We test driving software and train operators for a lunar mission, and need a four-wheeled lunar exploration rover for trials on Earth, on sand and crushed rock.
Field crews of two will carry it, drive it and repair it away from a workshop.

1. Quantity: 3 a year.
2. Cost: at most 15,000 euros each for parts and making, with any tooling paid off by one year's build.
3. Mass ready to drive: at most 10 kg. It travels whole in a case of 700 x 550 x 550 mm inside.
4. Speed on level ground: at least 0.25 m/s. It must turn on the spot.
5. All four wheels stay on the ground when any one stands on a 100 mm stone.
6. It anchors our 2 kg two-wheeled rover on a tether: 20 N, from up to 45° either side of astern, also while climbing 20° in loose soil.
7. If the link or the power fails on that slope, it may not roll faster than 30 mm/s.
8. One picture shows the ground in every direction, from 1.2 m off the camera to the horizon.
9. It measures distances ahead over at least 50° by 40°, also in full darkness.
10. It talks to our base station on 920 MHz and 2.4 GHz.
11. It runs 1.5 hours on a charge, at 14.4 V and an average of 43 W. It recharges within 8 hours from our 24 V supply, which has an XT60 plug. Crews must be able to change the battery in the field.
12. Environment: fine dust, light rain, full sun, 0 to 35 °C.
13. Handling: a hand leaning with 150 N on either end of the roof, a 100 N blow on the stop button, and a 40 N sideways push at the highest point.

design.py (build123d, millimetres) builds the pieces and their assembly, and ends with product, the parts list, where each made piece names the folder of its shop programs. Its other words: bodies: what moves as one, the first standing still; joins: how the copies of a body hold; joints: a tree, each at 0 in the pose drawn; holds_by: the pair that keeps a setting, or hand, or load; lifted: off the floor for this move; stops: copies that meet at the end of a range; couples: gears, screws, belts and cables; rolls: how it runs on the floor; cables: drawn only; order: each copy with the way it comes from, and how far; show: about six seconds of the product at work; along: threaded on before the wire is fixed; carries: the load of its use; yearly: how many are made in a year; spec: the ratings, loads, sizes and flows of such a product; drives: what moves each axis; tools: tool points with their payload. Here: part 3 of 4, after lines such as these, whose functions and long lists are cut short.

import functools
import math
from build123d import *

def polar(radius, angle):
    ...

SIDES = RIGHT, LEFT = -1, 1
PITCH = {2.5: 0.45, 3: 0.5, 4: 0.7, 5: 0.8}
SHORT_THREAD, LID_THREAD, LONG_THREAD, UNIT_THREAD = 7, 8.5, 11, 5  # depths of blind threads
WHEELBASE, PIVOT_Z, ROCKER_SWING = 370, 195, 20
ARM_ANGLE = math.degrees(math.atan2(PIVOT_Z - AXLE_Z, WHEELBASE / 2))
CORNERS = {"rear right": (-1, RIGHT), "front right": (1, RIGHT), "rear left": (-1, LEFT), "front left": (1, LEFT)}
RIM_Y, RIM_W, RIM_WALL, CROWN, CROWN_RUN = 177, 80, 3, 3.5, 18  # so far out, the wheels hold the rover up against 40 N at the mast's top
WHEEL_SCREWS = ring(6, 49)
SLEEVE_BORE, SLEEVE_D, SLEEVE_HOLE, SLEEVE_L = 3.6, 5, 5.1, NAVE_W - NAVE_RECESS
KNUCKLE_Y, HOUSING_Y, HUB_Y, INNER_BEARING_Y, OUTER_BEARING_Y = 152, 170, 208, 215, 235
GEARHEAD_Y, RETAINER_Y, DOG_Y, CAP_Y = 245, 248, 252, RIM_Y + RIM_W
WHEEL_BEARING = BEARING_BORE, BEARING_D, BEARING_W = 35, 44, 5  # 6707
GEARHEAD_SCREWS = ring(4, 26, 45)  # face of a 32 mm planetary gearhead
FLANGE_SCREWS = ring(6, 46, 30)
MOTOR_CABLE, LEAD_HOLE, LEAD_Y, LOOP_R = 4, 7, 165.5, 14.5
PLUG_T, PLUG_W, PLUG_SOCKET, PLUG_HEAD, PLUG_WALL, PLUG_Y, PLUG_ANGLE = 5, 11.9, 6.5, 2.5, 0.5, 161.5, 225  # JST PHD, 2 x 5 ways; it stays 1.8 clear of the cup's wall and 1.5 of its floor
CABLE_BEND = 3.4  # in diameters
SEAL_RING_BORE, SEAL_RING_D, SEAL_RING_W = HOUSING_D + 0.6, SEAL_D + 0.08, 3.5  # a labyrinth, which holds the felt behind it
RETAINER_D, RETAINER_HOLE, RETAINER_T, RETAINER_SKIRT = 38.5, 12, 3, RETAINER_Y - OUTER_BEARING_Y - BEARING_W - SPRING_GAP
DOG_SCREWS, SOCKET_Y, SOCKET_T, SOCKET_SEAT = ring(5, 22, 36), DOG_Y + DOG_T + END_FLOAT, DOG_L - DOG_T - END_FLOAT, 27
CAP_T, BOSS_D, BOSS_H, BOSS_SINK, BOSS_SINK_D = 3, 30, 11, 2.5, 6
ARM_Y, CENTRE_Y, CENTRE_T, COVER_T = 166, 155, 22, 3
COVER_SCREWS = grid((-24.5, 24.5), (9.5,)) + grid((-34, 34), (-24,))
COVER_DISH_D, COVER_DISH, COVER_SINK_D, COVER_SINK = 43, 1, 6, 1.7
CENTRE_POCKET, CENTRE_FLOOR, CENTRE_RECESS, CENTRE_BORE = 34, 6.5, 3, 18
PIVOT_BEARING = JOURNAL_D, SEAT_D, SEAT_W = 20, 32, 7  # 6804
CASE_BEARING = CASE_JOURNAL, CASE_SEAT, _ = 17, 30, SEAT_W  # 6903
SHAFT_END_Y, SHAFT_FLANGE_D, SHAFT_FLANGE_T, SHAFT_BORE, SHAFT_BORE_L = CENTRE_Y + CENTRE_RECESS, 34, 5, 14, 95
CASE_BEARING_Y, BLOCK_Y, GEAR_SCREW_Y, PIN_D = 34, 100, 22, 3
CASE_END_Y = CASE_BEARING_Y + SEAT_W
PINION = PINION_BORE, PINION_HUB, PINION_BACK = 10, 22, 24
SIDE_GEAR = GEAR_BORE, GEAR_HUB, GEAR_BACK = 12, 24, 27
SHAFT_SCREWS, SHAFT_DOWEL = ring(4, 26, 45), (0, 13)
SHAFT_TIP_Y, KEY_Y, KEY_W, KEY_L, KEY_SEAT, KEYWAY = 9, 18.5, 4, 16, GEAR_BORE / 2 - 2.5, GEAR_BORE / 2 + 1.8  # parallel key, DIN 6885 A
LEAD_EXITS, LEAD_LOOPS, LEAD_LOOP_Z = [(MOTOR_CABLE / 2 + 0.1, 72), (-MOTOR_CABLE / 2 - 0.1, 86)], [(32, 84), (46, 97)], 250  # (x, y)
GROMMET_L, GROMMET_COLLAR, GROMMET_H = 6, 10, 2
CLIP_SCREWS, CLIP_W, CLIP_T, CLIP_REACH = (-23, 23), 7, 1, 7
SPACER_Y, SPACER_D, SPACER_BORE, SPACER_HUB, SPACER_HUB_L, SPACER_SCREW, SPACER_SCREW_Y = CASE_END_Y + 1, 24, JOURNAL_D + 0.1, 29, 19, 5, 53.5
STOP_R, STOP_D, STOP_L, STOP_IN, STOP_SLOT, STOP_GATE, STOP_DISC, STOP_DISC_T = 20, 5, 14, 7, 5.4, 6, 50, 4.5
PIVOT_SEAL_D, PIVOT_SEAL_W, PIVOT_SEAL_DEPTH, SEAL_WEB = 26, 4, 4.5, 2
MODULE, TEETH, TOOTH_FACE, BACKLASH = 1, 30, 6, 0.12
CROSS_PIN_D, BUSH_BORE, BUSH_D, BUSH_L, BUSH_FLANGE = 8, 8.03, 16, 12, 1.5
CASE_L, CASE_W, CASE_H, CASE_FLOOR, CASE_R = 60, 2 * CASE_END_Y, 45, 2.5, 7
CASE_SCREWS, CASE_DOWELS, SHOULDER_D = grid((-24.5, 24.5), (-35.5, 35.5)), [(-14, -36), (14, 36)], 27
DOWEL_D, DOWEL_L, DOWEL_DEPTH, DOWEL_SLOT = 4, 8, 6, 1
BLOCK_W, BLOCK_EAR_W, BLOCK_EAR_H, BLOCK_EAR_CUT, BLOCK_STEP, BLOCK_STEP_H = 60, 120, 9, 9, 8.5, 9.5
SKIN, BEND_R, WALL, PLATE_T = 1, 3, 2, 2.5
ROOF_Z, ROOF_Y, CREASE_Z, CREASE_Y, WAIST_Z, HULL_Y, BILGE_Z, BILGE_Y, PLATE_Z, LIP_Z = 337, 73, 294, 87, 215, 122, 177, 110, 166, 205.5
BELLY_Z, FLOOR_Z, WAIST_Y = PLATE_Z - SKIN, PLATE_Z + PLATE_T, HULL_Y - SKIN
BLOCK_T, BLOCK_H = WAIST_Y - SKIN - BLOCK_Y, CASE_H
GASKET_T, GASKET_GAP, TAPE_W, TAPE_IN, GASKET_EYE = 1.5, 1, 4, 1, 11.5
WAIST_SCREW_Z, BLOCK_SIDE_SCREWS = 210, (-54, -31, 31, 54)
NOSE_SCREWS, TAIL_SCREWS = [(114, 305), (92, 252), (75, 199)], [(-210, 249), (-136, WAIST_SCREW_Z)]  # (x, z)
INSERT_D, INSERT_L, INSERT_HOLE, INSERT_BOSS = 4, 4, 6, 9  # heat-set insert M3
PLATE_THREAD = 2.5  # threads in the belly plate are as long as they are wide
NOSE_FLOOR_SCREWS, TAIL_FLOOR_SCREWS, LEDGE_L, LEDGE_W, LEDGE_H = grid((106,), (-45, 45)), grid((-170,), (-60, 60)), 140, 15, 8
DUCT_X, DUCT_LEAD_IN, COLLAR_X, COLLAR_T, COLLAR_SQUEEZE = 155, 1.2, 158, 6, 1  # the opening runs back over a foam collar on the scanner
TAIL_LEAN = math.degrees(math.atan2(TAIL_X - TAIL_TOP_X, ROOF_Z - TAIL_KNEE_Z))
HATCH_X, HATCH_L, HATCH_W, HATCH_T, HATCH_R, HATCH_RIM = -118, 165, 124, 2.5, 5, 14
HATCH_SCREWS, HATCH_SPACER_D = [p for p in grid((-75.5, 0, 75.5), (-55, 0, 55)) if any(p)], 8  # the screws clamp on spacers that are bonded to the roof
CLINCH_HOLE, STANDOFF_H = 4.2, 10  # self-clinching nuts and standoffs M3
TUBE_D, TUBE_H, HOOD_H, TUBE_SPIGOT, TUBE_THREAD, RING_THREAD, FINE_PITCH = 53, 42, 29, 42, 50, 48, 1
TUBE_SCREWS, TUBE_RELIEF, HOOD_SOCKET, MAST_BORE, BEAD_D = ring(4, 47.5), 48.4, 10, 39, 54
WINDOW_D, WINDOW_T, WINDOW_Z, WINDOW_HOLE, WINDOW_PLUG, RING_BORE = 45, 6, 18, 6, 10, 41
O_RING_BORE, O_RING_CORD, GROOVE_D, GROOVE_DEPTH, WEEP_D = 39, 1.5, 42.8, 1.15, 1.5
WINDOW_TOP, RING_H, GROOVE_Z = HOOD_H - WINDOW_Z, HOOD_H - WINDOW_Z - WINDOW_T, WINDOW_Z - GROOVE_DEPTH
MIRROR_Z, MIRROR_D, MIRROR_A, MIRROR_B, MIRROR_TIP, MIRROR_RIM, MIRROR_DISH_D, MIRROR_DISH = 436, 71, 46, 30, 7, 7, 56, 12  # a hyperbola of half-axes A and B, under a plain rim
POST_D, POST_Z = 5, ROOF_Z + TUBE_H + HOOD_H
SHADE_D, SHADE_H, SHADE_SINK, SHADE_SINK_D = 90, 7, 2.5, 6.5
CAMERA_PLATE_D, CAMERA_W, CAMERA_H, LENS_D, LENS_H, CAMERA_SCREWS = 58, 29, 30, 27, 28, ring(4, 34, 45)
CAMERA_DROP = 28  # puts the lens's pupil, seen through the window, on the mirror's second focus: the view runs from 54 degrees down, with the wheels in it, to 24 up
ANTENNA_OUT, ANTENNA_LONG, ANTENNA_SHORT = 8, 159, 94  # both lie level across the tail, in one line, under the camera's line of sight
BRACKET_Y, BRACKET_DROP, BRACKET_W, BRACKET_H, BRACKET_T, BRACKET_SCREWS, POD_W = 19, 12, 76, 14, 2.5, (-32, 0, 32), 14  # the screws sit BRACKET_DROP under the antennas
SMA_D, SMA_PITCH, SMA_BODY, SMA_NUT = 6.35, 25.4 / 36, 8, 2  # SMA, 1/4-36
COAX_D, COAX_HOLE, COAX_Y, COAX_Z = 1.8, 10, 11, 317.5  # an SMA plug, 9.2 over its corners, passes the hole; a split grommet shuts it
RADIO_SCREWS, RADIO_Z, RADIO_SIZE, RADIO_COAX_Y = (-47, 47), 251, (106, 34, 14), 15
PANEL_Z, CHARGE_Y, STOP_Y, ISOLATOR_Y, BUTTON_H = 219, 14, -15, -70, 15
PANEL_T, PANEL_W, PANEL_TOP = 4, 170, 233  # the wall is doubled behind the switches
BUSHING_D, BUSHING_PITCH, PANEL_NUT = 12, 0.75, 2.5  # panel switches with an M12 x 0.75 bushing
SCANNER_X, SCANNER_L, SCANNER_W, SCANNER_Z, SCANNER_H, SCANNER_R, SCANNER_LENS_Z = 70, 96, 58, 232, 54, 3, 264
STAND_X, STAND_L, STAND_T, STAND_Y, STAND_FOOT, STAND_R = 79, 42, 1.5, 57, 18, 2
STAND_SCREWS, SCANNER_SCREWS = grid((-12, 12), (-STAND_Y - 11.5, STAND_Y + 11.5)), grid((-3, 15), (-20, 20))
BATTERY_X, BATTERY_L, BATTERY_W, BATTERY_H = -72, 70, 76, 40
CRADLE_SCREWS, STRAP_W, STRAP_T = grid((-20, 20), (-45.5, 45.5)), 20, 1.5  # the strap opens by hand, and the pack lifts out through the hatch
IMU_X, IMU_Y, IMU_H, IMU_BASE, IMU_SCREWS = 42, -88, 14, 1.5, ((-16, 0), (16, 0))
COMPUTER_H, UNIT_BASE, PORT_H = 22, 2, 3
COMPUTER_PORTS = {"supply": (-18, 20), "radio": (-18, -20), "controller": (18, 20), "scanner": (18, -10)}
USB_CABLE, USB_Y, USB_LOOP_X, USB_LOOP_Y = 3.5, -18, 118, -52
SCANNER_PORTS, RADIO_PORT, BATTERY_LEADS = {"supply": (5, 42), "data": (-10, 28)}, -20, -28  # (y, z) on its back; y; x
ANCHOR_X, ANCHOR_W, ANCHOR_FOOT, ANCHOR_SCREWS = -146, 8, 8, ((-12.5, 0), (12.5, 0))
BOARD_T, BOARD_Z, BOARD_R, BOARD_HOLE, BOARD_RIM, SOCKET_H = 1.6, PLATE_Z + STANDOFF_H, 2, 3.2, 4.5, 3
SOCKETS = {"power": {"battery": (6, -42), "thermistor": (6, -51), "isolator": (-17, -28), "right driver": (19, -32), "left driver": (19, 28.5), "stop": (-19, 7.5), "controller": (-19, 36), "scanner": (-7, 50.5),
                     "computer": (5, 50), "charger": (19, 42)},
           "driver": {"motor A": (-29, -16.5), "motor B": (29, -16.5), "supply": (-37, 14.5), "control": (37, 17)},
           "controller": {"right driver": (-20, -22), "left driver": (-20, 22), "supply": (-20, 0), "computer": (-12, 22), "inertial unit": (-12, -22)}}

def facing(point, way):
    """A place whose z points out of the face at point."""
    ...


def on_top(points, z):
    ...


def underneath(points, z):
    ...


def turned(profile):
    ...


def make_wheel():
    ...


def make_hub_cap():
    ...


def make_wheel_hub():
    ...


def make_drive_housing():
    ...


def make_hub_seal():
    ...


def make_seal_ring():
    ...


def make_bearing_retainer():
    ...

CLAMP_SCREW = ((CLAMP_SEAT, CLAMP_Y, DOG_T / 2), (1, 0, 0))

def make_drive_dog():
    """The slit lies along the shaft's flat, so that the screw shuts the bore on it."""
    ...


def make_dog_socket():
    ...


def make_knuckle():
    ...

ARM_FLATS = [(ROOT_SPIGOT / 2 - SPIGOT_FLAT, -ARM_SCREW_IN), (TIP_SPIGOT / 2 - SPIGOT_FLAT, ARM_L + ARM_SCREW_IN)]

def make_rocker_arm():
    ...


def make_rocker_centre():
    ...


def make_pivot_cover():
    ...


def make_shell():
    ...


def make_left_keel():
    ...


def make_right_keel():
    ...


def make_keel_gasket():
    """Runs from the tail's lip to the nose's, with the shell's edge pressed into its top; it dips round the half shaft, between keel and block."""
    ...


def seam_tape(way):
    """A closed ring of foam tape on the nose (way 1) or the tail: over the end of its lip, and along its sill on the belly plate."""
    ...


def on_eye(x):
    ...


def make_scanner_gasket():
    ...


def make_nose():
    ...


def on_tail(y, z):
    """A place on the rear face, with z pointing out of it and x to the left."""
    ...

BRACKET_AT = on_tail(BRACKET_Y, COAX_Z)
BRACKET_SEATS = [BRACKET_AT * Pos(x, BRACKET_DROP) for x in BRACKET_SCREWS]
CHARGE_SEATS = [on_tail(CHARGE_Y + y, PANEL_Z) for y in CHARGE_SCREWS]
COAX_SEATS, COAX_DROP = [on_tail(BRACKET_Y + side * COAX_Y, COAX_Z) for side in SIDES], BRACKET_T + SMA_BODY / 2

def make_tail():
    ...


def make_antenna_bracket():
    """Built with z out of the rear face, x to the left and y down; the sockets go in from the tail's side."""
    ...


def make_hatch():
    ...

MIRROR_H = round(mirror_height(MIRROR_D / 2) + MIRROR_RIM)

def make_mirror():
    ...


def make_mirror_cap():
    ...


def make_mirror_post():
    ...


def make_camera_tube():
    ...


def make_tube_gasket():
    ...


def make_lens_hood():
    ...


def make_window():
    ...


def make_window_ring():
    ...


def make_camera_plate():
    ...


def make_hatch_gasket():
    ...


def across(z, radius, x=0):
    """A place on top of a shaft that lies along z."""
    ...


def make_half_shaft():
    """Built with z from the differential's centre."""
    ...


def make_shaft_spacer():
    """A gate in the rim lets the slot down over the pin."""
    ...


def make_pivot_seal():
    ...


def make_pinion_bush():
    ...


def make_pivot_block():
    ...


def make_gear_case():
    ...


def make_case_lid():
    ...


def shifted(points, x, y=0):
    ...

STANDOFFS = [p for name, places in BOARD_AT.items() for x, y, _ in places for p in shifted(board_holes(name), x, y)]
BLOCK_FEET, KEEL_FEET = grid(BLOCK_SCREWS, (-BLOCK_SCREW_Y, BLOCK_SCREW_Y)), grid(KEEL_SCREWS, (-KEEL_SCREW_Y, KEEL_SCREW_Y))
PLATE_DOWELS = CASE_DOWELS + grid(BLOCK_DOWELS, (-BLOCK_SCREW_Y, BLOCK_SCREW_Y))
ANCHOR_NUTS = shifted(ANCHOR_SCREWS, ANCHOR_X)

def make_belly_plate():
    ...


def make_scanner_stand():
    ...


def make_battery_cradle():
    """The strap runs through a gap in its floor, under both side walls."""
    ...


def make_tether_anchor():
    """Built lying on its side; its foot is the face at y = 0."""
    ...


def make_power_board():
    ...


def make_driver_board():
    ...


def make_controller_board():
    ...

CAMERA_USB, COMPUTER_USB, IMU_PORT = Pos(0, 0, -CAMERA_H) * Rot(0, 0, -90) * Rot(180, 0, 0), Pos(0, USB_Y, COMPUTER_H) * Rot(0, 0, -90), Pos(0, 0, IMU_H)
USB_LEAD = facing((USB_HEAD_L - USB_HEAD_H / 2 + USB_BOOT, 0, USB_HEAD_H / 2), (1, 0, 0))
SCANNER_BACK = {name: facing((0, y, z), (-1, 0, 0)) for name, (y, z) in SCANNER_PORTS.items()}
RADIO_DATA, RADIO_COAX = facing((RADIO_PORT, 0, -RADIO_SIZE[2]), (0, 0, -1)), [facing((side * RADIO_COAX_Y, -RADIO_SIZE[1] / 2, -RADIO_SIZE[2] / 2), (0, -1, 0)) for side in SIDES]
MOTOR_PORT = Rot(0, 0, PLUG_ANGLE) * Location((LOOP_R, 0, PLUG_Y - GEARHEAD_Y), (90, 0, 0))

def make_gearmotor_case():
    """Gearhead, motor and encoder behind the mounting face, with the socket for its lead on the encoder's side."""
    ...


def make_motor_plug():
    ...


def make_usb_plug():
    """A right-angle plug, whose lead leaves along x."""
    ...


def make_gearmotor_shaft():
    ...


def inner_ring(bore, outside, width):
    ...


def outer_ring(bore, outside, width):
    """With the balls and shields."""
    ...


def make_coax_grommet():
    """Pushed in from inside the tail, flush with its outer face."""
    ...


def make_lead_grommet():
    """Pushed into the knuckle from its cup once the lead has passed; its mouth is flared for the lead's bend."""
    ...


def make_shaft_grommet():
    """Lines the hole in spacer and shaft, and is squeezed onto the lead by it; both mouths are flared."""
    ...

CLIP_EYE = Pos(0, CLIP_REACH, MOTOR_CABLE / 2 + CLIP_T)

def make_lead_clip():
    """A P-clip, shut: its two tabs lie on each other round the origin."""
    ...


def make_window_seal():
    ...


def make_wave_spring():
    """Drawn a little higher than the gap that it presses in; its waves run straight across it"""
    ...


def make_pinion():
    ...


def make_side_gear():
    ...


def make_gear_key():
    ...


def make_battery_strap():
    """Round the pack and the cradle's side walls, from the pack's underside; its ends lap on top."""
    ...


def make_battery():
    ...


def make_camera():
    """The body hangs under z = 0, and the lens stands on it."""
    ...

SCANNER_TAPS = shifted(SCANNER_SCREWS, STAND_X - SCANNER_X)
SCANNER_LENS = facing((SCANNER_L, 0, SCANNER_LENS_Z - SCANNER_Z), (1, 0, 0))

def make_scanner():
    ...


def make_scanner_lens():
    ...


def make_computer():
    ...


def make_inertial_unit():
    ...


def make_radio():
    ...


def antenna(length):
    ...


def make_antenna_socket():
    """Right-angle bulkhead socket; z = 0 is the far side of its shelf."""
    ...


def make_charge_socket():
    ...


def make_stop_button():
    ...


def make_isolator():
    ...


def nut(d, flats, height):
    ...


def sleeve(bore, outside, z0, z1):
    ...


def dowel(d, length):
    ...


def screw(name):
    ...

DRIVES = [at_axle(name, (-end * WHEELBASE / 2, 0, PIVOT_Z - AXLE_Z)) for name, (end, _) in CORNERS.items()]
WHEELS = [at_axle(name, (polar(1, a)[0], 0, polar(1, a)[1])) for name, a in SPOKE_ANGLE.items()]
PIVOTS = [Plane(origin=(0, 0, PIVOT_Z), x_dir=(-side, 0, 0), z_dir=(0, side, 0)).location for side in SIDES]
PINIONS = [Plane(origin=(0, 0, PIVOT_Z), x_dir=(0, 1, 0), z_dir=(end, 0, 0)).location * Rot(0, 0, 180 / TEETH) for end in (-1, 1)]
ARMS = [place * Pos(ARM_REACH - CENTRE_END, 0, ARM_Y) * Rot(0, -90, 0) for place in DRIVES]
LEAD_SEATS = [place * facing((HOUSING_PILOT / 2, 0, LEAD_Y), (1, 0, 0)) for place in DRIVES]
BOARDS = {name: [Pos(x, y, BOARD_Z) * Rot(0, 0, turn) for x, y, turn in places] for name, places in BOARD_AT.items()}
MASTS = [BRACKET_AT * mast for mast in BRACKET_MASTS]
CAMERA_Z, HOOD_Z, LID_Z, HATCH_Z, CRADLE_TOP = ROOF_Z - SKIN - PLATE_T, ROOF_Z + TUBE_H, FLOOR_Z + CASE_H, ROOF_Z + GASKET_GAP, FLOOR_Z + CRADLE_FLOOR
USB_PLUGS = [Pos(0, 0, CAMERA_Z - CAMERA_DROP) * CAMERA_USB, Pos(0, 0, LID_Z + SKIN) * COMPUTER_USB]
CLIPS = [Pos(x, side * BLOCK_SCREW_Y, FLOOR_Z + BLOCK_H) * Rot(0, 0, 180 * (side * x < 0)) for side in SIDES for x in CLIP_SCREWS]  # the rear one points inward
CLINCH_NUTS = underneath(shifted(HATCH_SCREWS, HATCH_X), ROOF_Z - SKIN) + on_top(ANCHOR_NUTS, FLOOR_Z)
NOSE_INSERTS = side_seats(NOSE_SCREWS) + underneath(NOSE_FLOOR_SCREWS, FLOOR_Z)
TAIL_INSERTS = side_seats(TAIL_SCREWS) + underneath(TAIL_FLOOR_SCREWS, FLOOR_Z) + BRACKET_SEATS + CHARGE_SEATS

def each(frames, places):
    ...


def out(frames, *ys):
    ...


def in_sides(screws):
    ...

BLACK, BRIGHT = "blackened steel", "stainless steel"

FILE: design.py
# Screws have a nylon locking patch, and the mast's threads a drop of varnish; all are drawn plain
# The wheel screws take 1 N m on their sleeves, the clamp screws 2 N m, and the mirror screw 0.3 N m.
# name: standard, thread, length, finish, places
SCREWS = {
    "Wheel screw": ("ISO4762", 3, 25, BLACK, each(WHEELS, on_top(WHEEL_SCREWS, CAP_Y + CAP_T))),
    "Dog screw": ("ISO4762", 3, 6, BLACK, each(WHEELS, on_top(DOG_SCREWS, CAP_Y + BOSS_H - BOSS_SINK))),
    "Clamp screw": ("ISO4762", 3, 10, BLACK, each(out(WHEELS, DOG_Y), [facing(*CLAMP_SCREW)])),
    "Gearhead screw": ("ISO10642", 3, 10, BLACK, each(DRIVES, on_top(GEARHEAD_SCREWS, RETAINER_Y + RETAINER_T))),
    "Knuckle screw": ("ISO7380", 3, 22, BLACK, each(DRIVES, underneath(FLANGE_SCREWS, KNUCKLE_Y))),
    "Arm set screw": ("ISO4026", 3, 4, BLACK, each(ARMS, [facing((x + 4, 0, z), (1, 0, 0)) for x, z in ARM_FLATS])),
    "Gear set screw": ("ISO4026", 3, 4, BLACK, each(PIVOTS, [across(GEAR_SCREW_Y, KEY_SEAT + KEY_W + 4)])),
    "Spacer screw": ("ISO10642", SPACER_SCREW, 16, BLACK, each(PIVOTS, [across(SPACER_SCREW_Y, SPACER_HUB / 2 - 0.05)])),
    "Shaft screw": ("ISO4762", 3, 8, BLACK, each(PIVOTS, on_top(SHAFT_SCREWS, CENTRE_Y + CENTRE_FLOOR))),
    "Cover screw": ("ISO7380", 3, 6, BLACK, each(PIVOTS, on_top(COVER_SCREWS, CENTRE_Y + CENTRE_T + COVER_T - COVER_SINK))),
    "Clip screw": ("ISO7380", 3, 8, BRIGHT, out(CLIPS, 2 * CLIP_T)),
    "Case screw": ("ISO7380", 4, 16, BRIGHT, underneath(CASE_SCREWS, PLATE_Z)),
    "Block screw": ("ISO7380", 4, 12, BRIGHT, underneath(BLOCK_FEET, BELLY_Z)),
    "Keel screw": ("ISO7380", PLATE_THREAD, 4, BRIGHT, underneath(KEEL_FEET, BELLY_Z)),
    "Anchor screw": ("ISO7380", 3, 12, BRIGHT, underneath(ANCHOR_NUTS, PLATE_Z - ANCHOR_FOOT)),
    "Lid screw": ("ISO7380", 3, 10, BRIGHT, on_top(CASE_SCREWS, LID_Z + SKIN + UNIT_BASE)),
    "Board screw": ("ISO7380", 3, 6, BRIGHT, on_top(STANDOFFS, BOARD_Z + BOARD_T)),
    "Unit screw": ("ISO7380", PLATE_THREAD, 4, BRIGHT, on_top(shifted(STAND_SCREWS, STAND_X), FLOOR_Z + STAND_T) + on_top(shifted(IMU_SCREWS, IMU_X, IMU_Y), FLOOR_Z + IMU_BASE)),
    "Scanner screw": ("ISO7380", 3, 6, BRIGHT, underneath(shifted(SCANNER_SCREWS, STAND_X), SCANNER_Z - STAND_T)),
    "Cradle screw": ("ISO7380", PLATE_THREAD, 5, BRIGHT, on_top(shifted(CRADLE_SCREWS, BATTERY_X), CRADLE_TOP)),
    "Floor screw": ("ISO7380", 3, 8, BRIGHT, underneath(NOSE_FLOOR_SCREWS + TAIL_FLOOR_SCREWS, PLATE_Z)),
    "Panel screw": ("ISO7380", 3, 6, BRIGHT, in_sides(NOSE_SCREWS + TAIL_SCREWS)),
    "Waist screw": ("ISO7380", 3, 8, BRIGHT, in_sides([(x, WAIST_SCREW_Z) for x in BLOCK_SIDE_SCREWS])),
    "Rear screw": ("ISO7380", 3, 6, BRIGHT, out(BRACKET_SEATS, BRACKET_T) + out(CHARGE_SEATS, UNIT_BASE) + [on_tail(y, RADIO_Z) for y in RADIO_SCREWS]),
    "Hatch screw": ("ISO10642", 3, 6, BLACK, on_top(shifted(HATCH_SCREWS, HATCH_X), HATCH_Z + HATCH_T)),
    "Camera screw": ("ISO4762", 2.5, 35, BLACK, on_top(CAMERA_SCREWS, CAMERA_Z + PLATE_T)),
    "Tube screw": ("ISO4762", 2.5, 10, BLACK, underneath(TUBE_SCREWS, CAMERA_Z)),
    "Mirror screw": ("ISO7380", 3, 30, BRIGHT, [Pos(0, 0, MIRROR_Z + MIRROR_H + SHADE_H - SHADE_SINK)]),
}


def copies(places, piece):
    return [place * piece for place in places]


def screws(name):
    return copies(SCREWS[name][4], screw(name))


if __name__ == "__main__":
    assembly = Compound(children=[
        Pos(0, 0, PLATE_Z) * make_belly_plate(),  # Belly plate-1
        Location() * make_shell(),  # Shell-1
        Location() * make_right_keel(),  # Right keel-1
        Location() * make_left_keel(),  # Left keel-1
        Location() * make_nose(),  # Nose-1
        Location() * make_tail(),  # Tail-1
        Location() * seam_tape(1),  # Nose seal-1
        Location() * seam_tape(-1),  # Tail seal-1
        *copies([Pos(0, side * (WAIST_Y - GASKET_T / 2) + GASKET_T / 2, PIVOT_Z) * Rot(90, 0, 0) for side in SIDES], make_keel_gasket()),  # Keel gasket
        Pos(HATCH_X, 0, HATCH_Z) * make_hatch(),  # Hatch-1
        Pos(HATCH_X, 0, ROOF_Z) * make_hatch_gasket(),  # Hatch gasket-1
        *copies(on_top(shifted(HATCH_SCREWS, HATCH_X), ROOF_Z), sleeve(3.2, HATCH_SPACER_D, 0, GASKET_GAP)),  # Hatch spacer
        Pos(ANCHOR_X, ANCHOR_W / 2, PLATE_Z) * Rot(90, 0, 0) * make_tether_anchor(),  # Tether anchor-1
        *copies(out(WHEELS, RIM_Y), make_wheel()),  # Wheel
        *copies(each(WHEELS, on_top(WHEEL_SCREWS, CAP_Y)), sleeve(SLEEVE_BORE, SLEEVE_D, -SLEEVE_L, 0)),  # Wheel sleeve
        *copies(out(WHEELS, CAP_Y), make_hub_cap()),  # Hub cap
        *copies(out(WHEELS, HUB_Y), make_wheel_hub()),  # Wheel hub
        *copies(out(WHEELS, HUB_Y + SEAL_RING_W), make_hub_seal()),  # Hub seal
        *copies(out(WHEELS, HUB_Y), make_seal_ring()),  # Seal ring
        *copies(out(WHEELS, DOG_Y), make_drive_dog()),  # Drive dog
        *copies(out(WHEELS, SOCKET_Y), make_dog_socket()),  # Dog socket
        *copies(out(WHEELS, GEARHEAD_Y), make_gearmotor_shaft()),  # Gearmotor shaft
        *copies(out(DRIVES, GEARHEAD_Y), make_gearmotor_case()),  # Gearmotor
        *copies(each(out(DRIVES, GEARHEAD_Y), [MOTOR_PORT]), make_motor_plug()),  # Motor plug
        *copies(out(DRIVES, HOUSING_Y), make_drive_housing()),  # Drive housing
        *copies(out(DRIVES, INNER_BEARING_Y, OUTER_BEARING_Y), inner_ring(*WHEEL_BEARING)),  # Wheel bearing inner ring
        *copies(out(WHEELS, INNER_BEARING_Y, OUTER_BEARING_Y), outer_ring(*WHEEL_BEARING)),  # Wheel bearing outer ring
        *copies(out(DRIVES, OUTER_BEARING_Y + BEARING_W), make_wave_spring()),  # Wave spring
        *copies(out(DRIVES, RETAINER_Y), make_bearing_retainer()),  # Bearing retainer
        *copies(out(DRIVES, KNUCKLE_Y), make_knuckle()),  # Knuckle
        *copies(LEAD_SEATS, make_lead_grommet()),  # Lead grommet
        *copies(ARMS, make_rocker_arm()),  # Rocker arm
        *copies(out(PIVOTS, CENTRE_Y), make_rocker_centre()),  # Rocker centre
        *copies(out(PIVOTS, CENTRE_Y + CENTRE_T), make_pivot_cover()),  # Pivot cover
        *copies(each(PIVOTS, [Pos(0, -STOP_R, CASE_END_Y - STOP_IN)]), dowel(STOP_D, STOP_L)),  # Stop pin
        *copies(PIVOTS, make_half_shaft()),  # Half shaft
        *copies(each(PIVOTS, [Pos(*SHAFT_DOWEL, SHAFT_END_Y - SHAFT_FLANGE_T)]), dowel(PIN_D, DOWEL_L)),  # Shaft dowel
        *copies(out(PIVOTS, SPACER_Y), make_shaft_spacer()),  # Shaft spacer
        *copies(PIVOTS, make_gear_key()),  # Gear key
        *copies(each(PIVOTS, [across(y, SPACER_D / 2, x) for x, y in LEAD_EXITS]), make_shaft_grommet()),  # Shaft grommet
        *copies(CLIPS, make_lead_clip()),  # Lead clip
        *copies(out(PIVOTS, CASE_BEARING_Y), inner_ring(*CASE_BEARING)),  # Case bearing inner ring
        *copies(out(PIVOTS, CASE_BEARING_Y), outer_ring(*CASE_BEARING)),  # Case bearing outer ring
        *copies(out(PIVOTS, BLOCK_Y), inner_ring(*PIVOT_BEARING)),  # Pivot bearing inner ring
        *copies(out(PIVOTS, BLOCK_Y), outer_ring(*PIVOT_BEARING)),  # Pivot bearing outer ring
        *copies(out(PIVOTS, BLOCK_Y), make_pivot_block()),  # Pivot block
        *copies(out(PIVOTS, BLOCK_Y + BLOCK_T - PIVOT_SEAL_DEPTH), make_pivot_seal()),  # Pivot seal
        Pos(0, 0, FLOOR_Z) * make_gear_case(),  # Gear case-1
        Pos(0, 0, LID_Z) * make_case_lid(),  # Case lid-1
        *copies(PIVOTS, make_side_gear()),  # Side gear
        *copies(PINIONS, make_pinion()),  # Pinion
        *copies(out(PINIONS, PINION_BACK), make_pinion_bush()),  # Pinion bush
        facing((-CASE_L / 2, 0, PIVOT_Z), (1, 0, 0)) * dowel(CROSS_PIN_D, CASE_L),  # Cross pin-1
        *copies(on_top(PLATE_DOWELS, PLATE_Z), dowel(DOWEL_D, DOWEL_L)),  # Plate dowel
        Pos(0, 0, ROOF_Z) * make_camera_tube(),  # Camera tube-1
        Pos(0, 0, ROOF_Z) * make_tube_gasket(),  # Tube gasket-1
        Pos(0, 0, HOOD_Z) * make_lens_hood(),  # Lens hood-1
        Pos(0, 0, HOOD_Z + GROOVE_Z + GROOVE_DEPTH / 2) * make_window_seal(),  # Window seal-1
        Pos(0, 0, HOOD_Z + WINDOW_Z) * make_window(),  # Window-1
        Pos(0, 0, POST_Z - RING_H) * make_window_ring(),  # Window ring-1
        Pos(0, 0, POST_Z) * make_mirror_post(),  # Mirror post-1
        Pos(0, 0, MIRROR_Z) * make_mirror(),  # Mirror-1
        Pos(0, 0, MIRROR_Z + MIRROR_H) * make_mirror_cap(),  # Mirror cap-1
        Pos(0, 0, CAMERA_Z) * make_camera_plate(),  # Camera plate-1
        *copies(on_top(CAMERA_SCREWS, CAMERA_Z), sleeve(2.7, 5, -CAMERA_DROP, 0)),  # Camera spacer
        Pos(0, 0, CAMERA_Z - CAMERA_DROP) * make_camera(),  # Camera-1
        Pos(STAND_X, 0, FLOOR_Z) * make_scanner_stand(),  # Scanner stand-1
        Pos(SCANNER_X, 0, SCANNER_Z) * make_scanner(),  # Laser scanner-1
        Pos(SCANNER_X, 0, SCANNER_Z) * SCANNER_LENS * make_scanner_lens(),  # Scanner lens-1
        on_eye(COLLAR_X) * make_scanner_gasket(),  # Scanner gasket-1
        Pos(0, 0, LID_Z + SKIN) * make_computer(),  # Computer-1
        *copies(USB_PLUGS, make_usb_plug()),  # USB plug
        Pos(IMU_X, IMU_Y, FLOOR_Z) * make_inertial_unit(),  # Inertial unit-1
        *copies(BOARDS["power"], make_power_board()),  # Power board
        *copies(BOARDS["driver"], make_driver_board()),  # Driver board
        *copies(BOARDS["controller"], make_controller_board()),  # Controller board
        Pos(BATTERY_X, 0, FLOOR_Z) * make_battery_cradle(),  # Battery cradle-1
        Pos(BATTERY_X, 0, CRADLE_TOP) * make_battery(),  # Battery-1
        Pos(BATTERY_X, 0, CRADLE_TOP) * make_battery_strap(),  # Battery strap-1
        on_tail(0, RADIO_Z) * Pos(0, 0, -WALL) * make_radio(),  # Radio-1
        BRACKET_AT * make_antenna_bracket(),  # Antenna bracket-1
        *copies(MASTS, make_antenna_socket()),  # Antenna socket
        *copies(MASTS, nut(SMA_D, 8, SMA_NUT)),  # Antenna nut
        *copies(COAX_SEATS, make_coax_grommet()),  # Coax grommet
        MASTS[0] * antenna(ANTENNA_LONG),  # Long antenna-1
        MASTS[1] * antenna(ANTENNA_SHORT),  # Short antenna-1
        on_tail(CHARGE_Y, PANEL_Z) * make_charge_socket(),  # Charge socket-1
        on_tail(STOP_Y, PANEL_Z) * make_stop_button(),  # Stop button-1
        on_tail(ISOLATOR_Y, PANEL_Z) * make_isolator(),  # Isolating switch-1
        *copies([on_tail(STOP_Y, PANEL_Z) * Pos(0, 0, -PANEL_T - PANEL_NUT), on_tail(ISOLATOR_Y, PANEL_Z)], nut(BUSHING_D, 14, PANEL_NUT)),  # Panel nut
        *copies(on_top(STANDOFFS, PLATE_Z), sleeve(3, CLINCH_HOLE, 0, STANDOFF_H)),  # Standoff
        *copies(CLINCH_NUTS, turned([(3, -0.9), (CLINCH_HOLE, -0.9), (CLINCH_HOLE, 0), (6.3, 0), (6.3, 1.5), (3, 1.5)])),  # Clinch nut
        *copies(NOSE_INSERTS + TAIL_INSERTS, sleeve(3, INSERT_D, -INSERT_L, 0)),  # Insert
        *screws("Wheel screw"),  # Wheel screw
        *screws("Dog screw"),  # Dog screw
        *screws("Clamp screw"),  # Clamp screw
        *screws("Gearhead screw"),  # Gearhead screw
        *screws("Knuckle screw"),  # Knuckle screw
        *screws("Arm set screw"),  # Arm set screw
        *screws("Gear set screw"),  # Gear set screw
        *screws("Spacer screw"),  # Spacer screw
        *screws("Shaft screw"),  # Shaft screw
        *screws("Cover screw"),  # Cover screw
        *screws("Clip screw"),  # Clip screw
        *screws("Case screw"),  # Case screw
        *screws("Block screw"),  # Block screw
        *screws("Keel screw"),  # Keel screw
        *screws("Anchor screw"),  # Anchor screw
        *screws("Lid screw"),  # Lid screw
        *screws("Board screw"),  # Board screw
        *screws("Unit screw"),  # Unit screw
        *screws("Scanner screw"),  # Scanner screw
        *screws("Cradle screw"),  # Cradle screw
        *screws("Floor screw"),  # Floor screw
        *screws("Panel screw"),  # Panel screw
        *screws("Waist screw"),  # Waist screw
        *screws("Rear screw"),  # Rear screw
        *screws("Hatch screw"),  # Hatch screw
        *screws("Camera screw"),  # Camera screw
        *screws("Tube screw"),  # Tube screw
        *screws("Mirror screw"),  # Mirror screw
    ])


def numbers(name, count, first=1):
    return [f"{name}-{k}" for k in range(first, first + count)]


def share(k, **counts):
    """The copies that belong to the k-th drive or rocker, by how many of each piece it has."""
    return [copy for name, count in counts.items() for copy in numbers(name.replace("_", " "), count, k * count + 1)]


def made(name, material, finish, **more):
    return {name: {"folder": name.lower().replace(" ", "_"), "material": material, "finish": finish, **more}}


def thread(male, d, z0, z1, points=((0, 0),), pitch=None):
    return [{"male": male, "d": d, "pitch": pitch or PITCH[d], "from": [x, y, z0], "to": [x, y, z1]} for x, y in points]


def bought(name, what, material, finish, grams, **more):
    return {name: {"bought": what, "material": material, "finish": finish, "grams": grams, **more}}


def put(names, way=None, travel=30):
    return {"put": names if isinstance(names, list) else [names], **({"from": list(way), "travel": travel} if way else {})}


def axis_of(place, way=1):
    return tuple(round(v, 6) for v in Plane(place).z_dir * way)


def along_own_axes(names, places, travel=30):
    """One step for each direction in which these copies go in."""
    ways = [axis_of(place) for place in places]
    return [put([n for n, w in zip(names, ways) if w == way], way, travel) for way in dict.fromkeys(ways)]


def drive_in(name, first=1, count=None):
    places = SCREWS[name][4][first - 1:][:count]
    return along_own_axes(numbers(name, len(places), first), places, SCREWS[name][2] + 5)


def group(name, steps, way, travel):
    return [{"group": name, "steps": steps}, put("@" + name, way, travel)]


def wound(name):
    return {"put": [name], "in_place": "wound"}


UP, DOWN, AHEAD, BACK = (0, 0, 1), (0, 0, -1), (1, 0, 0), (-1, 0, 0)
ROOF_NUTS, PLATE_NUTS = numbers("Clinch nut", len(HATCH_SCREWS)), numbers("Clinch nut", len(ANCHOR_NUTS), len(HATCH_SCREWS) + 1)


def bearing(kind, number):
    return [f"{kind} bearing inner ring-{number}", f"{kind} bearing outer ring-{number}"]


def drive_steps(k):
    outward, inward, n = axis_of(DRIVES[k]), axis_of(DRIVES[k], -1), k + 1
    hub = [put(f"Wheel hub-{n}"), put(bearing("Wheel", 2 * k + 1), inward), put(f"Hub seal-{n}", inward), put(f"Seal ring-{n}", inward), put(bearing("Wheel", 2 * k + 2), outward)]
    return [put(f"Drive housing-{n}"), put([f"Gearmotor-{n}", f"Gearmotor shaft-{n}"], inward, 110),
            *group(f"hub {n}", hub, outward, 70), put(f"Wave spring-{n}", outward), put(f"Bearing retainer-{n}", outward), *drive_in("Gearhead screw", 4 * k + 1, 4), put(f"Drive dog-{n}", outward), *drive_in("Clamp screw", n, 1),
            put(f"Motor plug-{n}", axis_of(DRIVES[k] * MOTOR_PORT), 10)]


def rocker_steps(k):
    steps = [put(f"Rocker centre-{k + 1}")]
    for j in (2 * k, 2 * k + 1):
        steps += [put(f"Rocker arm-{j + 1}", axis_of(ARMS[j])), put(f"Knuckle-{j + 1}", axis_of(ARMS[j])), *drive_in("Arm set screw", 2 * j + 1, 2)]
    return steps


def assembly_order():
    outward = [axis_of(place) for place in PIVOTS]
    case = [put("Gear case-1"), put(bearing("Case", 1), outward[0]), put(bearing("Case", 2), outward[1]), put("Stop pin-1", outward[0]), put("Stop pin-2", outward[1])]
    for k, place in enumerate(PINIONS):
        case += group(f"pinion {k + 1}", [put(f"Pinion-{k + 1}"), put(f"Pinion bush-{k + 1}", axis_of(place))], UP, 50)
    steps = [put("Belly plate-1"), put(numbers("Standoff", len(STANDOFFS)), DOWN), put(numbers("Plate dowel", len(PLATE_DOWELS)), UP), put(PLATE_NUTS, UP, 10),
             *group("differential", case + [put("Cross pin-1", AHEAD, 70)], UP, 30), *drive_in("Case screw")]
    for k, keel in enumerate(("Right keel-1", "Left keel-1")):
        block = [put(f"Pivot block-{k + 1}"), put(bearing("Pivot", k + 1), axis_of(PIVOTS[k], -1)), put(f"Pivot seal-{k + 1}", outward[k])]
        steps += [*group(f"block {k + 1}", block, UP, 30), *group(f"keel {k + 1}", [put(keel), put(f"Keel gasket-{k + 1}", axis_of(PIVOTS[k], -1))], outward[k], 40)]
    steps += drive_in("Block screw") + drive_in("Keel screw")
    for k, side in enumerate(SIDES):
        steps += [{"put": [f"Side gear-{k + 1}"], "path": [[0, 3.7 * side, 0], [0, 0, 50]]}, put(f"Shaft spacer-{k + 1}", UP, 40),
                  *group(f"shaft {k + 1}", [put(f"Half shaft-{k + 1}"), put(f"Shaft dowel-{k + 1}", outward[k]), put(f"Gear key-{k + 1}", UP)], outward[k], 120)]
    steps += drive_in("Spacer screw") + drive_in("Gear set screw")
    scanner = [put("Scanner stand-1"), put(["Laser scanner-1", "Scanner lens-1"], UP), *drive_in("Scanner screw"), put("Scanner gasket-1", AHEAD)]
    steps += [put("Case lid-1", UP), put("Computer-1", UP), *drive_in("Lid screw"), put("USB plug-2", UP, 15),
              put(["Power board-1", "Driver board-1", "Driver board-2", "Controller board-1"], UP, 60), *drive_in("Board screw"),
              put("Inertial unit-1", UP, 60), *group("scanner", scanner, UP, 70), *drive_in("Unit screw"),
              put("Battery cradle-1", UP, 60), *drive_in("Cradle screw")]
    nose_inserts, tail_inserts = numbers("Insert", len(NOSE_INSERTS)), numbers("Insert", len(TAIL_INSERTS), len(NOSE_INSERTS) + 1)
    sockets = [put("Antenna bracket-1"), put(numbers("Antenna socket", 2), axis_of(MASTS[0] * Rot(0, 90, 0)), 15), *along_own_axes(numbers("Antenna nut", 2), MASTS, 15)]
    tail = [put("Tail-1"), *along_own_axes(tail_inserts, TAIL_INSERTS, 10), *group("antenna bracket", sockets, axis_of(BRACKET_SEATS[0]), 20),
            put(numbers("Coax grommet", 2), axis_of(COAX_SEATS[0], -1), 10), put("Radio-1", AHEAD), put("Charge socket-1", BACK),
            *drive_in("Rear screw"), put("Stop button-1", BACK), put("Panel nut-1", AHEAD), put("Isolating switch-1", AHEAD), put("Panel nut-2", BACK), wound("Tail seal-1")]
    nose = [put("Nose-1"), *along_own_axes(nose_inserts, NOSE_INSERTS, 10), wound("Nose seal-1")]
    window = [put("Window-1"), put("Mirror post-1", UP)]
    shell = [put("Shell-1"), put(ROOF_NUTS, DOWN, 10), put("Tube gasket-1", UP), put("Camera tube-1", UP),
             *group("camera", [put("Camera-1"), put(numbers("Camera spacer", len(CAMERA_SCREWS)), UP), put("Camera plate-1", UP, 50), *drive_in("Camera screw")], DOWN, 50), *drive_in("Tube screw"), put("Lens hood-1", UP),
             put("Window seal-1", UP), *group("window", window, UP, 30), put("Window ring-1", UP, 50), put("Mirror-1", UP), put("Mirror cap-1", UP), *drive_in("Mirror screw"), put("USB plug-1", DOWN, 15)]
    # Each motor lead is fed from the body through shaft and arm while the cover is off. It gets its plug, which goes into the drive before that is screwed on; grommet and clip then hold it.
    for k in range(2):
        steps += [*group(f"rocker {k + 1}", rocker_steps(k), outward[k], 30), *drive_in("Shaft screw", 4 * k + 1, 4), put(f"Pivot cover-{k + 1}", outward[k]), *drive_in("Cover screw", 4 * k + 1, 4)]
    for k, place in enumerate(DRIVES):
        steps += [put(f"Lead grommet-{k + 1}", axis_of(LEAD_SEATS[k], -1), 15), *group(f"drive {k + 1}", drive_steps(k), axis_of(place), 30), *drive_in("Knuckle screw", 6 * k + 1, 6)]
    steps += [put(numbers("Shaft grommet", len(CLIPS)), UP, 15), put(numbers("Lead clip", len(CLIPS)), UP, 15), *drive_in("Clip screw")]
    steps += [*group("nose", nose, AHEAD, 120), *group("tail", tail, BACK, 60), *drive_in("Floor screw"), put("Tether anchor-1", DOWN), *drive_in("Anchor screw"),
              *group("shell", shell, UP, 140), *drive_in("Waist screw"), *drive_in("Panel screw")]
    for k, place in enumerate(WHEELS):
        steps += [*group(f"wheel {k + 1}", [put(f"Wheel-{k + 1}"), put(share(k, Wheel_sleeve=6), axis_of(place))], axis_of(place), 100),
                  *group(f"cap {k + 1}", [put(f"Hub cap-{k + 1}"), put(f"Dog socket-{k + 1}", axis_of(place, -1)), *drive_in("Dog screw", 5 * k + 1, 5)], axis_of(place), 30)]
    return steps + [*drive_in("Wheel screw"), {"put": ["Battery-1"], "path": [[0, 0, 70], [-20, 0, 0], [0, 0, 120]]}, wound("Battery strap-1"),
                    put("Hatch gasket-1", UP), put(numbers("Hatch spacer", len(HATCH_SCREWS)), UP), put("Hatch-1", UP), *drive_in("Hatch screw"), *along_own_axes(["Long antenna-1", "Short antenna-1"], MASTS)]


def fits():
    """Pressed, bonded and clamped pairs."""
    pairs = [[n, "Belly plate-1", "press"] for n in numbers("Standoff", len(STANDOFFS)) + numbers("Plate dowel", len(PLATE_DOWELS)) + PLATE_NUTS]
    pairs += [[n, "Shell-1", "press"] for n in ROOF_NUTS] + [[n, "Shell-1", "glue"] for n in numbers("Hatch spacer", len(HATCH_SCREWS))]
    pairs += [["Cross pin-1", "Gear case-1", "press"], ["Battery strap-1", "Battery cradle-1", "tie"], ["Mirror post-1", "Window-1", "glue"]]
    pairs += [["Scanner gasket-1", "Laser scanner-1", "glue"], ["Hatch gasket-1", "Shell-1", "glue"], ["Nose seal-1", "Nose-1", "glue"], ["Tail seal-1", "Tail-1", "glue"]]
    pairs += [["Keel gasket-1", "Right keel-1", "glue"], ["Keel gasket-2", "Left keel-1", "glue"], ["USB plug-1", "Camera-1", "press"], ["USB plug-2", "Computer-1", "press"]]
    pairs += [[n, "Nose-1" if k < len(NOSE_INSERTS) else "Tail-1", "press"] for k, n in enumerate(numbers("Insert", len(NOSE_INSERTS + TAIL_INSERTS)))]
    for n in range(1, 5):
        pairs += [[f"Rocker arm-{n}", f"Knuckle-{n}", "glue"], [f"Rocker arm-{n}", f"Rocker centre-{(n + 1) // 2}", "glue"], [f"Hub seal-{n}", f"Wheel hub-{n}", "press"],
                  [f"Seal ring-{n}", f"Wheel hub-{n}", "press"], [f"Lead grommet-{n}", f"Knuckle-{n}", "press"], [f"Drive dog-{n}", f"Gearmotor shaft-{n}", "clamp"],
                  [f"Motor plug-{n}", f"Gearmotor-{n}", "press"], [f"Shaft grommet-{n}", f"Half shaft-{(n + 1) // 2}", "press"],
                  *[[name, f"Wheel-{n}", "glue"] for name in share(n - 1, Wheel_sleeve=6)],
                  *[[ring_name, f"Wheel hub-{n}", "press"] for ring_name in share(n - 1, Wheel_bearing_outer_ring=2)]]
    for n in (1, 2):
        pairs += [[f"Pinion bush-{n}", f"Pinion-{n}", "glue"], [f"Stop pin-{n}", "Gear case-1", "press"], [f"Pivot seal-{n}", f"Pivot block-{n}", "press"],
                  [f"Coax grommet-{n}", "Tail-1", "press"], [f"Case bearing outer ring-{n}", "Gear case-1", "press"], [f"Pivot bearing outer ring-{n}", f"Pivot block-{n}", "press"],
                  [f"Shaft dowel-{n}", f"Half shaft-{n}", "press"]]
    return pairs


ROCKERS, WHEEL_NAMES = ["right rocker", "left rocker"], [f"{name} wheel" for name in CORNERS]


# Cables

def cable(d, finish, corners, rocker=None, on_rocker=0):
    """A cable along corners, rounded to bends of three diameters and more; its first on_rocker corners move with the rocker."""
    points = [Vector(corner) for corner in corners]
    ways = [(b - a).normalized() for a, b in zip(points, points[1:])]
    stations = [(0, points[0], ways[0])]
    for k, (before, after) in enumerate(zip(ways, ways[1:]), 1):
        reach = CABLE_BEND * d * math.tan(math.radians(before.get_angle(after) / 2))
        stations += [(k, points[k] - before * reach, before)] + [(k, points[k] + after * reach, after)] * (reach > 0.01)
    stations.append((len(ways), points[-1], ways[-1]))
    return {"d": d, "finish": finish, "through": [[rocker if k < on_rocker else "body", list(at), list(way)] for k, at, way in stations]}


def socket(name, which, copy=0, pin=(0, 0)):
    return (BOARDS[name][copy] * Pos(*SOCKETS[name][which], BOARD_T + SOCKET_H) * Pos(*pin)).position


def port(unit, place):
    return (unit * place * Pos(0, 0, PORT_H)).position


def level(point, z):
    return point.X, point.Y, z


def arch(start, z, end, *by):
    """Up from start, along at the height z past the places by, and down to end."""
    return [start, level(start, z), *[(x, y, z) for x, y in by], level(end, z), end]


def into(start, end, *by):
    """Up from start, and along into a socket that faces forward or back."""
    return [start, level(start, end.Z), *[(x, y, end.Z) for x, y in by], end]

def cup_loop(k, angle):
    """Stations of a service loop that leaves the motor's plug, rises to the lead's hole, and ends at angle in the knuckle's cup."""
    centre, rise = DRIVES[k] * Rot(0, 0, PLUG_ANGLE) * Pos(0, -PLUG_HEAD), (LEAD_Y - PLUG_Y) / 2
    loop = [centre * Rot(0, 0, -turn) * facing((LOOP_R, 0, PLUG_Y + rise - polar(rise, turn)[0]), (0, -LOOP_R, polar(rise, turn)[1])) for turn in range(0, 180, 45)]
    return [[list(place.position), list(axis_of(place))] for place in loop + [DRIVES[k] * Rot(0, 0, angle) * facing((LOOP_R, 0, LEAD_Y), (0, -1, 0))]]


def motor_cable(k, end, side):
    """From the knuckle's cup through arm and half shaft, out of its grommet in a free loop to its clip, and on to the driver board."""
    copy, hole, bend = int(side == LEFT), int(end == side), CABLE_BEND * MOTOR_CABLE
    straight, mouth = math.sqrt((LOOP_R + bend) ** 2 - bend ** 2), (PIVOTS[copy] * across(LEAD_EXITS[hole][1], SPACER_D / 2 + GROMMET_H, LEAD_EXITS[hole][0])).position
    inside = [(DRIVES[k] * Pos(straight, 0, LEAD_Y)).position, (mouth.X, side * ARM_Y, PIVOT_Z - abs(mouth.X) * math.tan(math.radians(ARM_ANGLE))), level(mouth, PIVOT_Z - MOTOR_CABLE), mouth]
    (x, y), clip, board_end = LEAD_LOOPS[hole], (CLIPS[2 * copy + hole] * CLIP_EYE).position, socket("driver", "motor B" if end > 0 else "motor A", copy)
    loop = [level(mouth, LEAD_LOOP_Z), (x, side * y, LEAD_LOOP_Z), (x, clip.Y, clip.Z), (-BLOCK_W / 2, clip.Y, clip.Z), level(board_end, clip.Z), board_end]
    lead = cable(MOTOR_CABLE, "white plastic", inside + loop, ROCKERS[copy], len(inside))
    return {**lead, "through": [[ROCKERS[copy], *station] for station in cup_loop(k, math.degrees(math.atan2(bend, straight)))] + lead["through"]}


def harness():
    computer = {name: port(Pos(0, 0, LID_Z + SKIN), Pos(*at, COMPUTER_H)) for name, at in COMPUTER_PORTS.items()}
    scanner = {name: port(Pos(SCANNER_X, 0, SCANNER_Z), place) for name, place in SCANNER_BACK.items()}
    (camera, host), radio = [(plug * USB_LEAD).position for plug in USB_PLUGS], on_tail(0, RADIO_Z) * Pos(0, 0, -WALL)

    def pole(y):
        return Vector(BATTERY_X + BATTERY_LEADS, y, CRADLE_TOP + BATTERY_H)

    def lug(y, depth):
        return (on_tail(y, PANEL_Z) * Pos(0, 0, -depth)).position

    cables = [motor_cable(k, *corner) for k, corner in enumerate(CORNERS.values())]
    for way, colour in ((-1, "red plastic"), (1, "black plastic")):
        cables += [cable(2.2, colour, arch(pole(-24 - 4 * way), 228, socket("power", "battery", pin=(2.5 * way, 0)))),
                   cable(1.8, colour, into(socket("power", "charger", pin=(1.5 * way, 0)), lug(CHARGE_Y + 3.6 * way, 12), (-150, CHARGE_Y + 3.6 * way))),
                   cable(2.2, "red plastic", into(socket("power", "isolator", pin=(0, 2.5 * way)), lug(ISOLATOR_Y + 4 * way, PANEL_T + 17), (-185, ISOLATOR_Y + 4 * way))),
                   cable(1.2, "yellow plastic", into(socket("power", "stop", pin=(0, way)), lug(STOP_Y + 2.5 * way, 22), (-185, STOP_Y + 2.5 * way)))]
    # No lead passes over the battery.
    cables += [cable(1.6, "white plastic", arch(pole(-33), 222, socket("power", "thermistor"))),
               cable(4.6, "red plastic", arch(socket("power", "right driver"), 212, socket("driver", "supply", 0))),
               cable(4.6, "red plastic", arch(socket("power", "left driver"), 224, socket("driver", "supply", 1), (-118, 64))),
               cable(3, "orange plastic", arch(socket("power", "controller"), 233, socket("controller", "supply"), (-125, 45), (37, 45))),
               cable(3, "orange plastic", into(socket("power", "scanner"), scanner["supply"], (10, 50), (35, scanner["supply"].Y))),
               cable(3, "orange plastic", arch(socket("power", "computer"), 256, computer["supply"], (-18, 50))),
               cable(2.6, "grey plastic", arch(socket("controller", "right driver"), 216, socket("driver", "control", 0), (40, -53))),
               cable(2.6, "grey plastic", arch(socket("controller", "left driver"), 216, socket("driver", "control", 1), (40, 53), (-90, 53))),
               cable(2.6, "grey plastic", arch(socket("controller", "computer"), 256, computer["controller"])),
               cable(2.6, "grey plastic", arch(port(Pos(IMU_X, IMU_Y, FLOOR_Z), IMU_PORT), 205, socket("controller", "inertial unit"))),
               cable(3.5, "black plastic", into(computer["scanner"], scanner["data"])),
               cable(3.5, "black plastic", [computer["radio"], level(computer["radio"], 262), (-18, -48, 262), (-140, -48, 262), (-175, RADIO_PORT, RADIO_Z), port(radio, RADIO_DATA)]),
               cable(USB_CABLE, "black plastic", [camera, (0, USB_LOOP_Y, camera.Z), (USB_LOOP_X, USB_LOOP_Y, camera.Z), (USB_LOOP_X, USB_LOOP_Y, SCANNER_Z + USB_CABLE / 2), (0, USB_LOOP_Y, host.Z), host])]
    for mast, place in zip(MASTS, RADIO_COAX):
        start, end = mast * Pos(SMA_BODY / 2, 0, -COAX_DROP), port(radio, place)
        turn = (start * Pos((end.X - start.position.X) / math.cos(math.radians(TAIL_LEAN)), 0)).position
        cables.append(cable(COAX_D, "brown plastic", [start.position, turn, level(end, turn.Z), end]))
    return cables


ALUMINIUM, STRONG, SHEET, STEEL = "aluminium 6061-T6", "aluminium 7075-T6", "aluminium 5052-H32", "stainless steel 420"
SATIN, CARBON, TAN, FELT, FOAM = "aluminium", "#26282b paint", "#e8c791 plastic", "felt", "black rubber"
GEARMOTOR = "brushless gear motor 15 V 12 W, 22 mm, with Hall sensors, encoder, JST PHD socket and four-stage 32 mm gearhead 295:1"
GEAR_NAME, TAPE_NAME = f"mitre gear module {MODULE}, {TEETH} teeth, hardened", f"self-adhesive foam tape {TAPE_W} x {GASKET_T}"
WHEEL_BEARING_NAME, SCANNER_NAME = "ball bearing 6707-ZZ 35 x 44 x 5, stainless", "time-of-flight laser scanner 12 V 6 W, 60 x 50 degrees"

product = {
    "name": "Four-wheeled lunar micro-rover",
    "yearly": 3,
    "pieces": {
        **made("Belly plate", ALUMINIUM, SATIN), **made("Shell", ALUMINIUM, CARBON), **made("Right keel", SHEET, CARBON), **made("Left keel", SHEET, CARBON),
        **made("Nose", "ASA", "#26282b plastic"), **made("Tail", "ASA", "#26282b plastic"), **made("Antenna bracket", "ASA", "#26282b plastic"),
        **made("Hatch", "phenolic laminate", "#26282b plastic"), **made("Hatch gasket", "foam", FOAM), **made("Tether anchor", ALUMINIUM, SATIN),
        **made("Wheel", "ASA", TAN), **made("Hub cap", ALUMINIUM, SATIN), **made("Wheel hub", ALUMINIUM, SATIN), **made("Hub seal", "felt", FELT), **made("Seal ring", ALUMINIUM, SATIN),
        **made("Drive dog", STEEL, BRIGHT), **made("Dog socket", STEEL, BRIGHT), **made("Drive housing", ALUMINIUM, SATIN), **made("Bearing retainer", ALUMINIUM, SATIN),
        **made("Knuckle", ALUMINIUM, SATIN), **made("Rocker arm", STRONG, SATIN), **made("Rocker centre", ALUMINIUM, SATIN), **made("Pivot cover", ALUMINIUM, SATIN),
        **made("Half shaft", STRONG, SATIN), **made("Shaft spacer", ALUMINIUM, SATIN), **made("Pivot block", ALUMINIUM, SATIN), **made("Pivot seal", "felt", FELT),
        **made("Keel gasket", "foam", FOAM), **made("Scanner gasket", "foam", FOAM),
        **made("Gear case", ALUMINIUM, SATIN), **made("Case lid", SHEET, SATIN), **made("Pinion bush", "phosphor bronze", "bronze"),
        **made("Camera tube", ALUMINIUM, "black paint", threads=thread(True, TUBE_THREAD, TUBE_H + 2, TUBE_H + 7, pitch=FINE_PITCH)),
        **made("Lens hood", ALUMINIUM, "black paint", threads=thread(False, TUBE_THREAD, 0, 8, pitch=FINE_PITCH) + thread(False, RING_THREAD, HOOD_H, WINDOW_Z + WINDOW_T, pitch=FINE_PITCH)),
        **made("Window ring", ALUMINIUM, "black paint", threads=thread(True, RING_THREAD, 0, RING_H, pitch=FINE_PITCH)),
        **made("Window", "acrylic", "clear"), **made("Camera plate", ALUMINIUM, SATIN), **made("Mirror cap", "acetal (POM)", "black plastic"),
        **made("Mirror post", STEEL, BLACK), **made("Mirror", ALUMINIUM, "chrome"), **made("Scanner stand", SHEET, SATIN), **made("Battery cradle", "ASA", "#26282b plastic"),
        **made("Power board", "FR4", "green plastic"), **made("Driver board", "FR4", "green plastic"), **made("Controller board", "FR4", "green plastic"), **made("Tube gasket", "silicone", "black rubber"),
        **bought("Gearmotor", GEARMOTOR, "steel", BRIGHT, 290, threads=thread(False, 3, 0, -UNIT_THREAD, GEARHEAD_SCREWS)), **bought("Gearmotor shaft", GEARMOTOR, "steel", BRIGHT, 7),
        **bought("Wheel bearing inner ring", WHEEL_BEARING_NAME, "stainless steel", BRIGHT, 6), **bought("Wheel bearing outer ring", WHEEL_BEARING_NAME, "stainless steel", BRIGHT, 9),
        **bought("Wave spring", "wave spring washer 35.3 x 37.8 x 0.4, five waves, free height 1", "stainless spring steel 301", BRIGHT, 0.4, flexible=True),
        **bought("Coax grommet", f"split grommet for a {COAX_HOLE} mm hole and a {COAX_D} mm cable", "silicone", "black rubber", 0.3),
        **bought("Lead grommet", f"split grommet sleeve for a {LEAD_HOLE} mm hole and a {MOTOR_CABLE} mm cable", "silicone", "black rubber", 0.3),
        **bought("Shaft grommet", f"split grommet with a collar for a {LEAD_HOLE} mm hole and a {MOTOR_CABLE} mm cable", "silicone", "black rubber", 0.3),
        **bought("Lead clip", f"nylon P-clip for a {MOTOR_CABLE} mm cable", "plastic", "black plastic", 0.3),
        **bought("Motor plug", "crimp plug JST PHDR-10VS, 2 x 5 ways, 3 A", "plastic", "white plastic", 0.6),
        **bought("USB plug", "right-angle USB-C plug, moulded on the camera's lead", "plastic", "black plastic", 3),
        "Window seal": {"bought": f"ORING {O_RING_BORE}x{O_RING_CORD}", "material": "rubber EPDM"},
        **bought("Nose seal", TAPE_NAME, "foam", FOAM, 0.8), **bought("Tail seal", TAPE_NAME, "foam", FOAM, 0.9),
        **bought("Battery strap", f"hook-and-loop strap {STRAP_W} x 300", "fabric", "black fabric", 4, flexible=True),
        **bought("Side gear", f"{GEAR_NAME}, bore {GEAR_BORE} with keyway and set screw hole", "steel", BLACK, 46, threads=[{"male": False, "d": 3, "pitch": PITCH[3], "from": [0, GEAR_HUB / 2, GEAR_SCREW_Y], "to": [0, KEYWAY, GEAR_SCREW_Y]}]),
        **bought("Pinion", f"{GEAR_NAME}, bore {PINION_BORE}", "steel", BLACK, 37), **bought("Gear key", f"parallel key DIN 6885 A {KEY_W} x {KEY_W} x {KEY_L}", "steel", BRIGHT, 1.9),
        **bought("Battery", "lithium-ion battery pack 14.4 V 5.8 Ah 15 A, 4S2P 18650, with protection circuit and 10 k thermistor", "plastic", "blue plastic", 420),
        **bought("Camera", "USB camera 5 V 1.5 W, 10 megapixels, with 8 mm lens", "aluminium", "black paint", 110, threads=thread(False, 2.5, 0, -UNIT_THREAD, CAMERA_SCREWS)),
        **bought("Laser scanner", SCANNER_NAME, "aluminium", "black paint", 380, threads=thread(False, 3, 0, UNIT_THREAD, SCANNER_TAPS)), **bought("Scanner lens", SCANNER_NAME, "glass", "#18b58c paint", 6),
        **bought("Computer", "cased image computer 5 V 5 W", "aluminium", "dark grey paint", 130), **bought("Inertial unit", "inertial measurement unit 5 V 0.5 W", "aluminium", "red paint", 20),
        **bought("Radio", "two-band radio modem 5 V 3 W, 920 MHz and 2.4 GHz", "aluminium", SATIN, 85, threads=thread(False, 3, 0, -UNIT_THREAD - 1, [(y, 0) for y in RADIO_SCREWS])),
        **bought("Antenna socket", "SMA right-angle bulkhead socket", "brass", "brass", 4, threads=thread(True, SMA_D, 8, -1, pitch=SMA_PITCH)),
        **bought("Antenna nut", "SMA bulkhead nut 1/4-36", "brass", "black paint", 0.5, threads=thread(False, SMA_D, 0, SMA_NUT, pitch=SMA_PITCH)),
        **bought("Long antenna", "SMA whip antenna 920 MHz", "plastic", "black plastic", 16, threads=thread(False, SMA_D, SMA_NUT, 9, pitch=SMA_PITCH)),
        **bought("Short antenna", "SMA whip antenna 2.4 GHz", "plastic", "black plastic", 10, threads=thread(False, SMA_D, SMA_NUT, 9, pitch=SMA_PITCH)),
        **bought("Charge socket", "XT60 panel socket 30 A", "plastic", "#f0b418 plastic", 6),
        **bought("Stop button", "latching stop button 24 V 3 A, normally closed, M12", "plastic", "red plastic", 9, threads=thread(True, BUSHING_D, 0, -10, pitch=BUSHING_PITCH)),
        **bought("Isolating switch", "toggle switch 24 V 20 A, M12", "plastic", "dark grey plastic", 18, threads=thread(True, BUSHING_D, 5, -PANEL_T, pitch=BUSHING_PITCH)),
        **bought("Panel nut", "panel nut M12 x 0.75", "brass", BLACK, 1.3, threads=thread(False, BUSHING_D, 0, PANEL_NUT, pitch=BUSHING_PITCH)),
        "Pivot bearing inner ring": {"bought": "BEARING 6804"}, "Pivot bearing outer ring": {"bought": "BEARING 6804"},
        "Case bearing inner ring": {"bought": "BEARING 6903"}, "Case bearing outer ring": {"bought": "BEARING 6903"},
        **bought("Stop pin", f"hardened dowel pin ISO 8734, {STOP_D} m6 x {STOP_L}", "steel", BRIGHT, 2.2), **bought("Wheel sleeve", f"spacer sleeve {SLEEVE_BORE} x {SLEEVE_D} x {SLEEVE_L}", "aluminium", SATIN, 0.43),
        **bought("Hatch spacer", f"spacer ring 3.2 x {HATCH_SPACER_D} x {GASKET_GAP}", "stainless steel", BRIGHT, 0.33), **bought("Camera spacer", f"spacer sleeve 2.7 x 5 x {CAMERA_DROP}", "aluminium", SATIN, 1.1),
        "Shaft dowel": {"bought": f"ISO2338 {PIN_D}x{DOWEL_L}"}, "Cross pin": {"bought": f"ISO2338 {CROSS_PIN_D}x{CASE_L}"}, "Plate dowel": {"bought": f"ISO2338 {DOWEL_D}x{DOWEL_L}"},
        "Standoff": {"bought": f"STANDOFF M3x{STANDOFF_H}"}, "Clinch nut": {"bought": "CLINCH M3"}, "Insert": {"bought": f"INSERT M3x{INSERT_L}"},
        **{name: {"bought": f"{standard} M{d}x{length}", "finish": finish} for name, (standard, d, length, finish, _) in SCREWS.items()},
    },
    "bodies": {
        "body": ["Belly plate-1"],
        **{name: share(k, Rocker_centre=1, Pivot_cover=1, Half_shaft=1, Shaft_dowel=1, Shaft_spacer=1, Spacer_screw=1, Side_gear=1, Pivot_bearing_inner_ring=1, Case_bearing_inner_ring=1, Shaft_screw=4, Cover_screw=4,
                       Rocker_arm=2, Knuckle=2, Arm_set_screw=4, Knuckle_screw=12, Drive_housing=2, Gearmotor=2, Wheel_bearing_inner_ring=4, Wave_spring=2, Bearing_retainer=2, Gearhead_screw=8,
                       Gear_key=1, Gear_set_screw=1, Lead_grommet=2, Shaft_grommet=2, Motor_plug=2)
           for k, name in enumerate(ROCKERS)},
        **{name: share(k, Pinion=1, Pinion_bush=1) for k, name in enumerate(("rear pinion", "front pinion"))},
        **{name: share(k, Wheel=1, Hub_cap=1, Wheel_hub=1, Hub_seal=1, Seal_ring=1, Drive_dog=1, Dog_socket=1, Gearmotor_shaft=1, Wheel_bearing_outer_ring=2,
                       Wheel_sleeve=6, Wheel_screw=6, Dog_screw=5, Clamp_screw=1)
           for k, name in enumerate(WHEEL_NAMES)},
    },
    "joins": fits(),
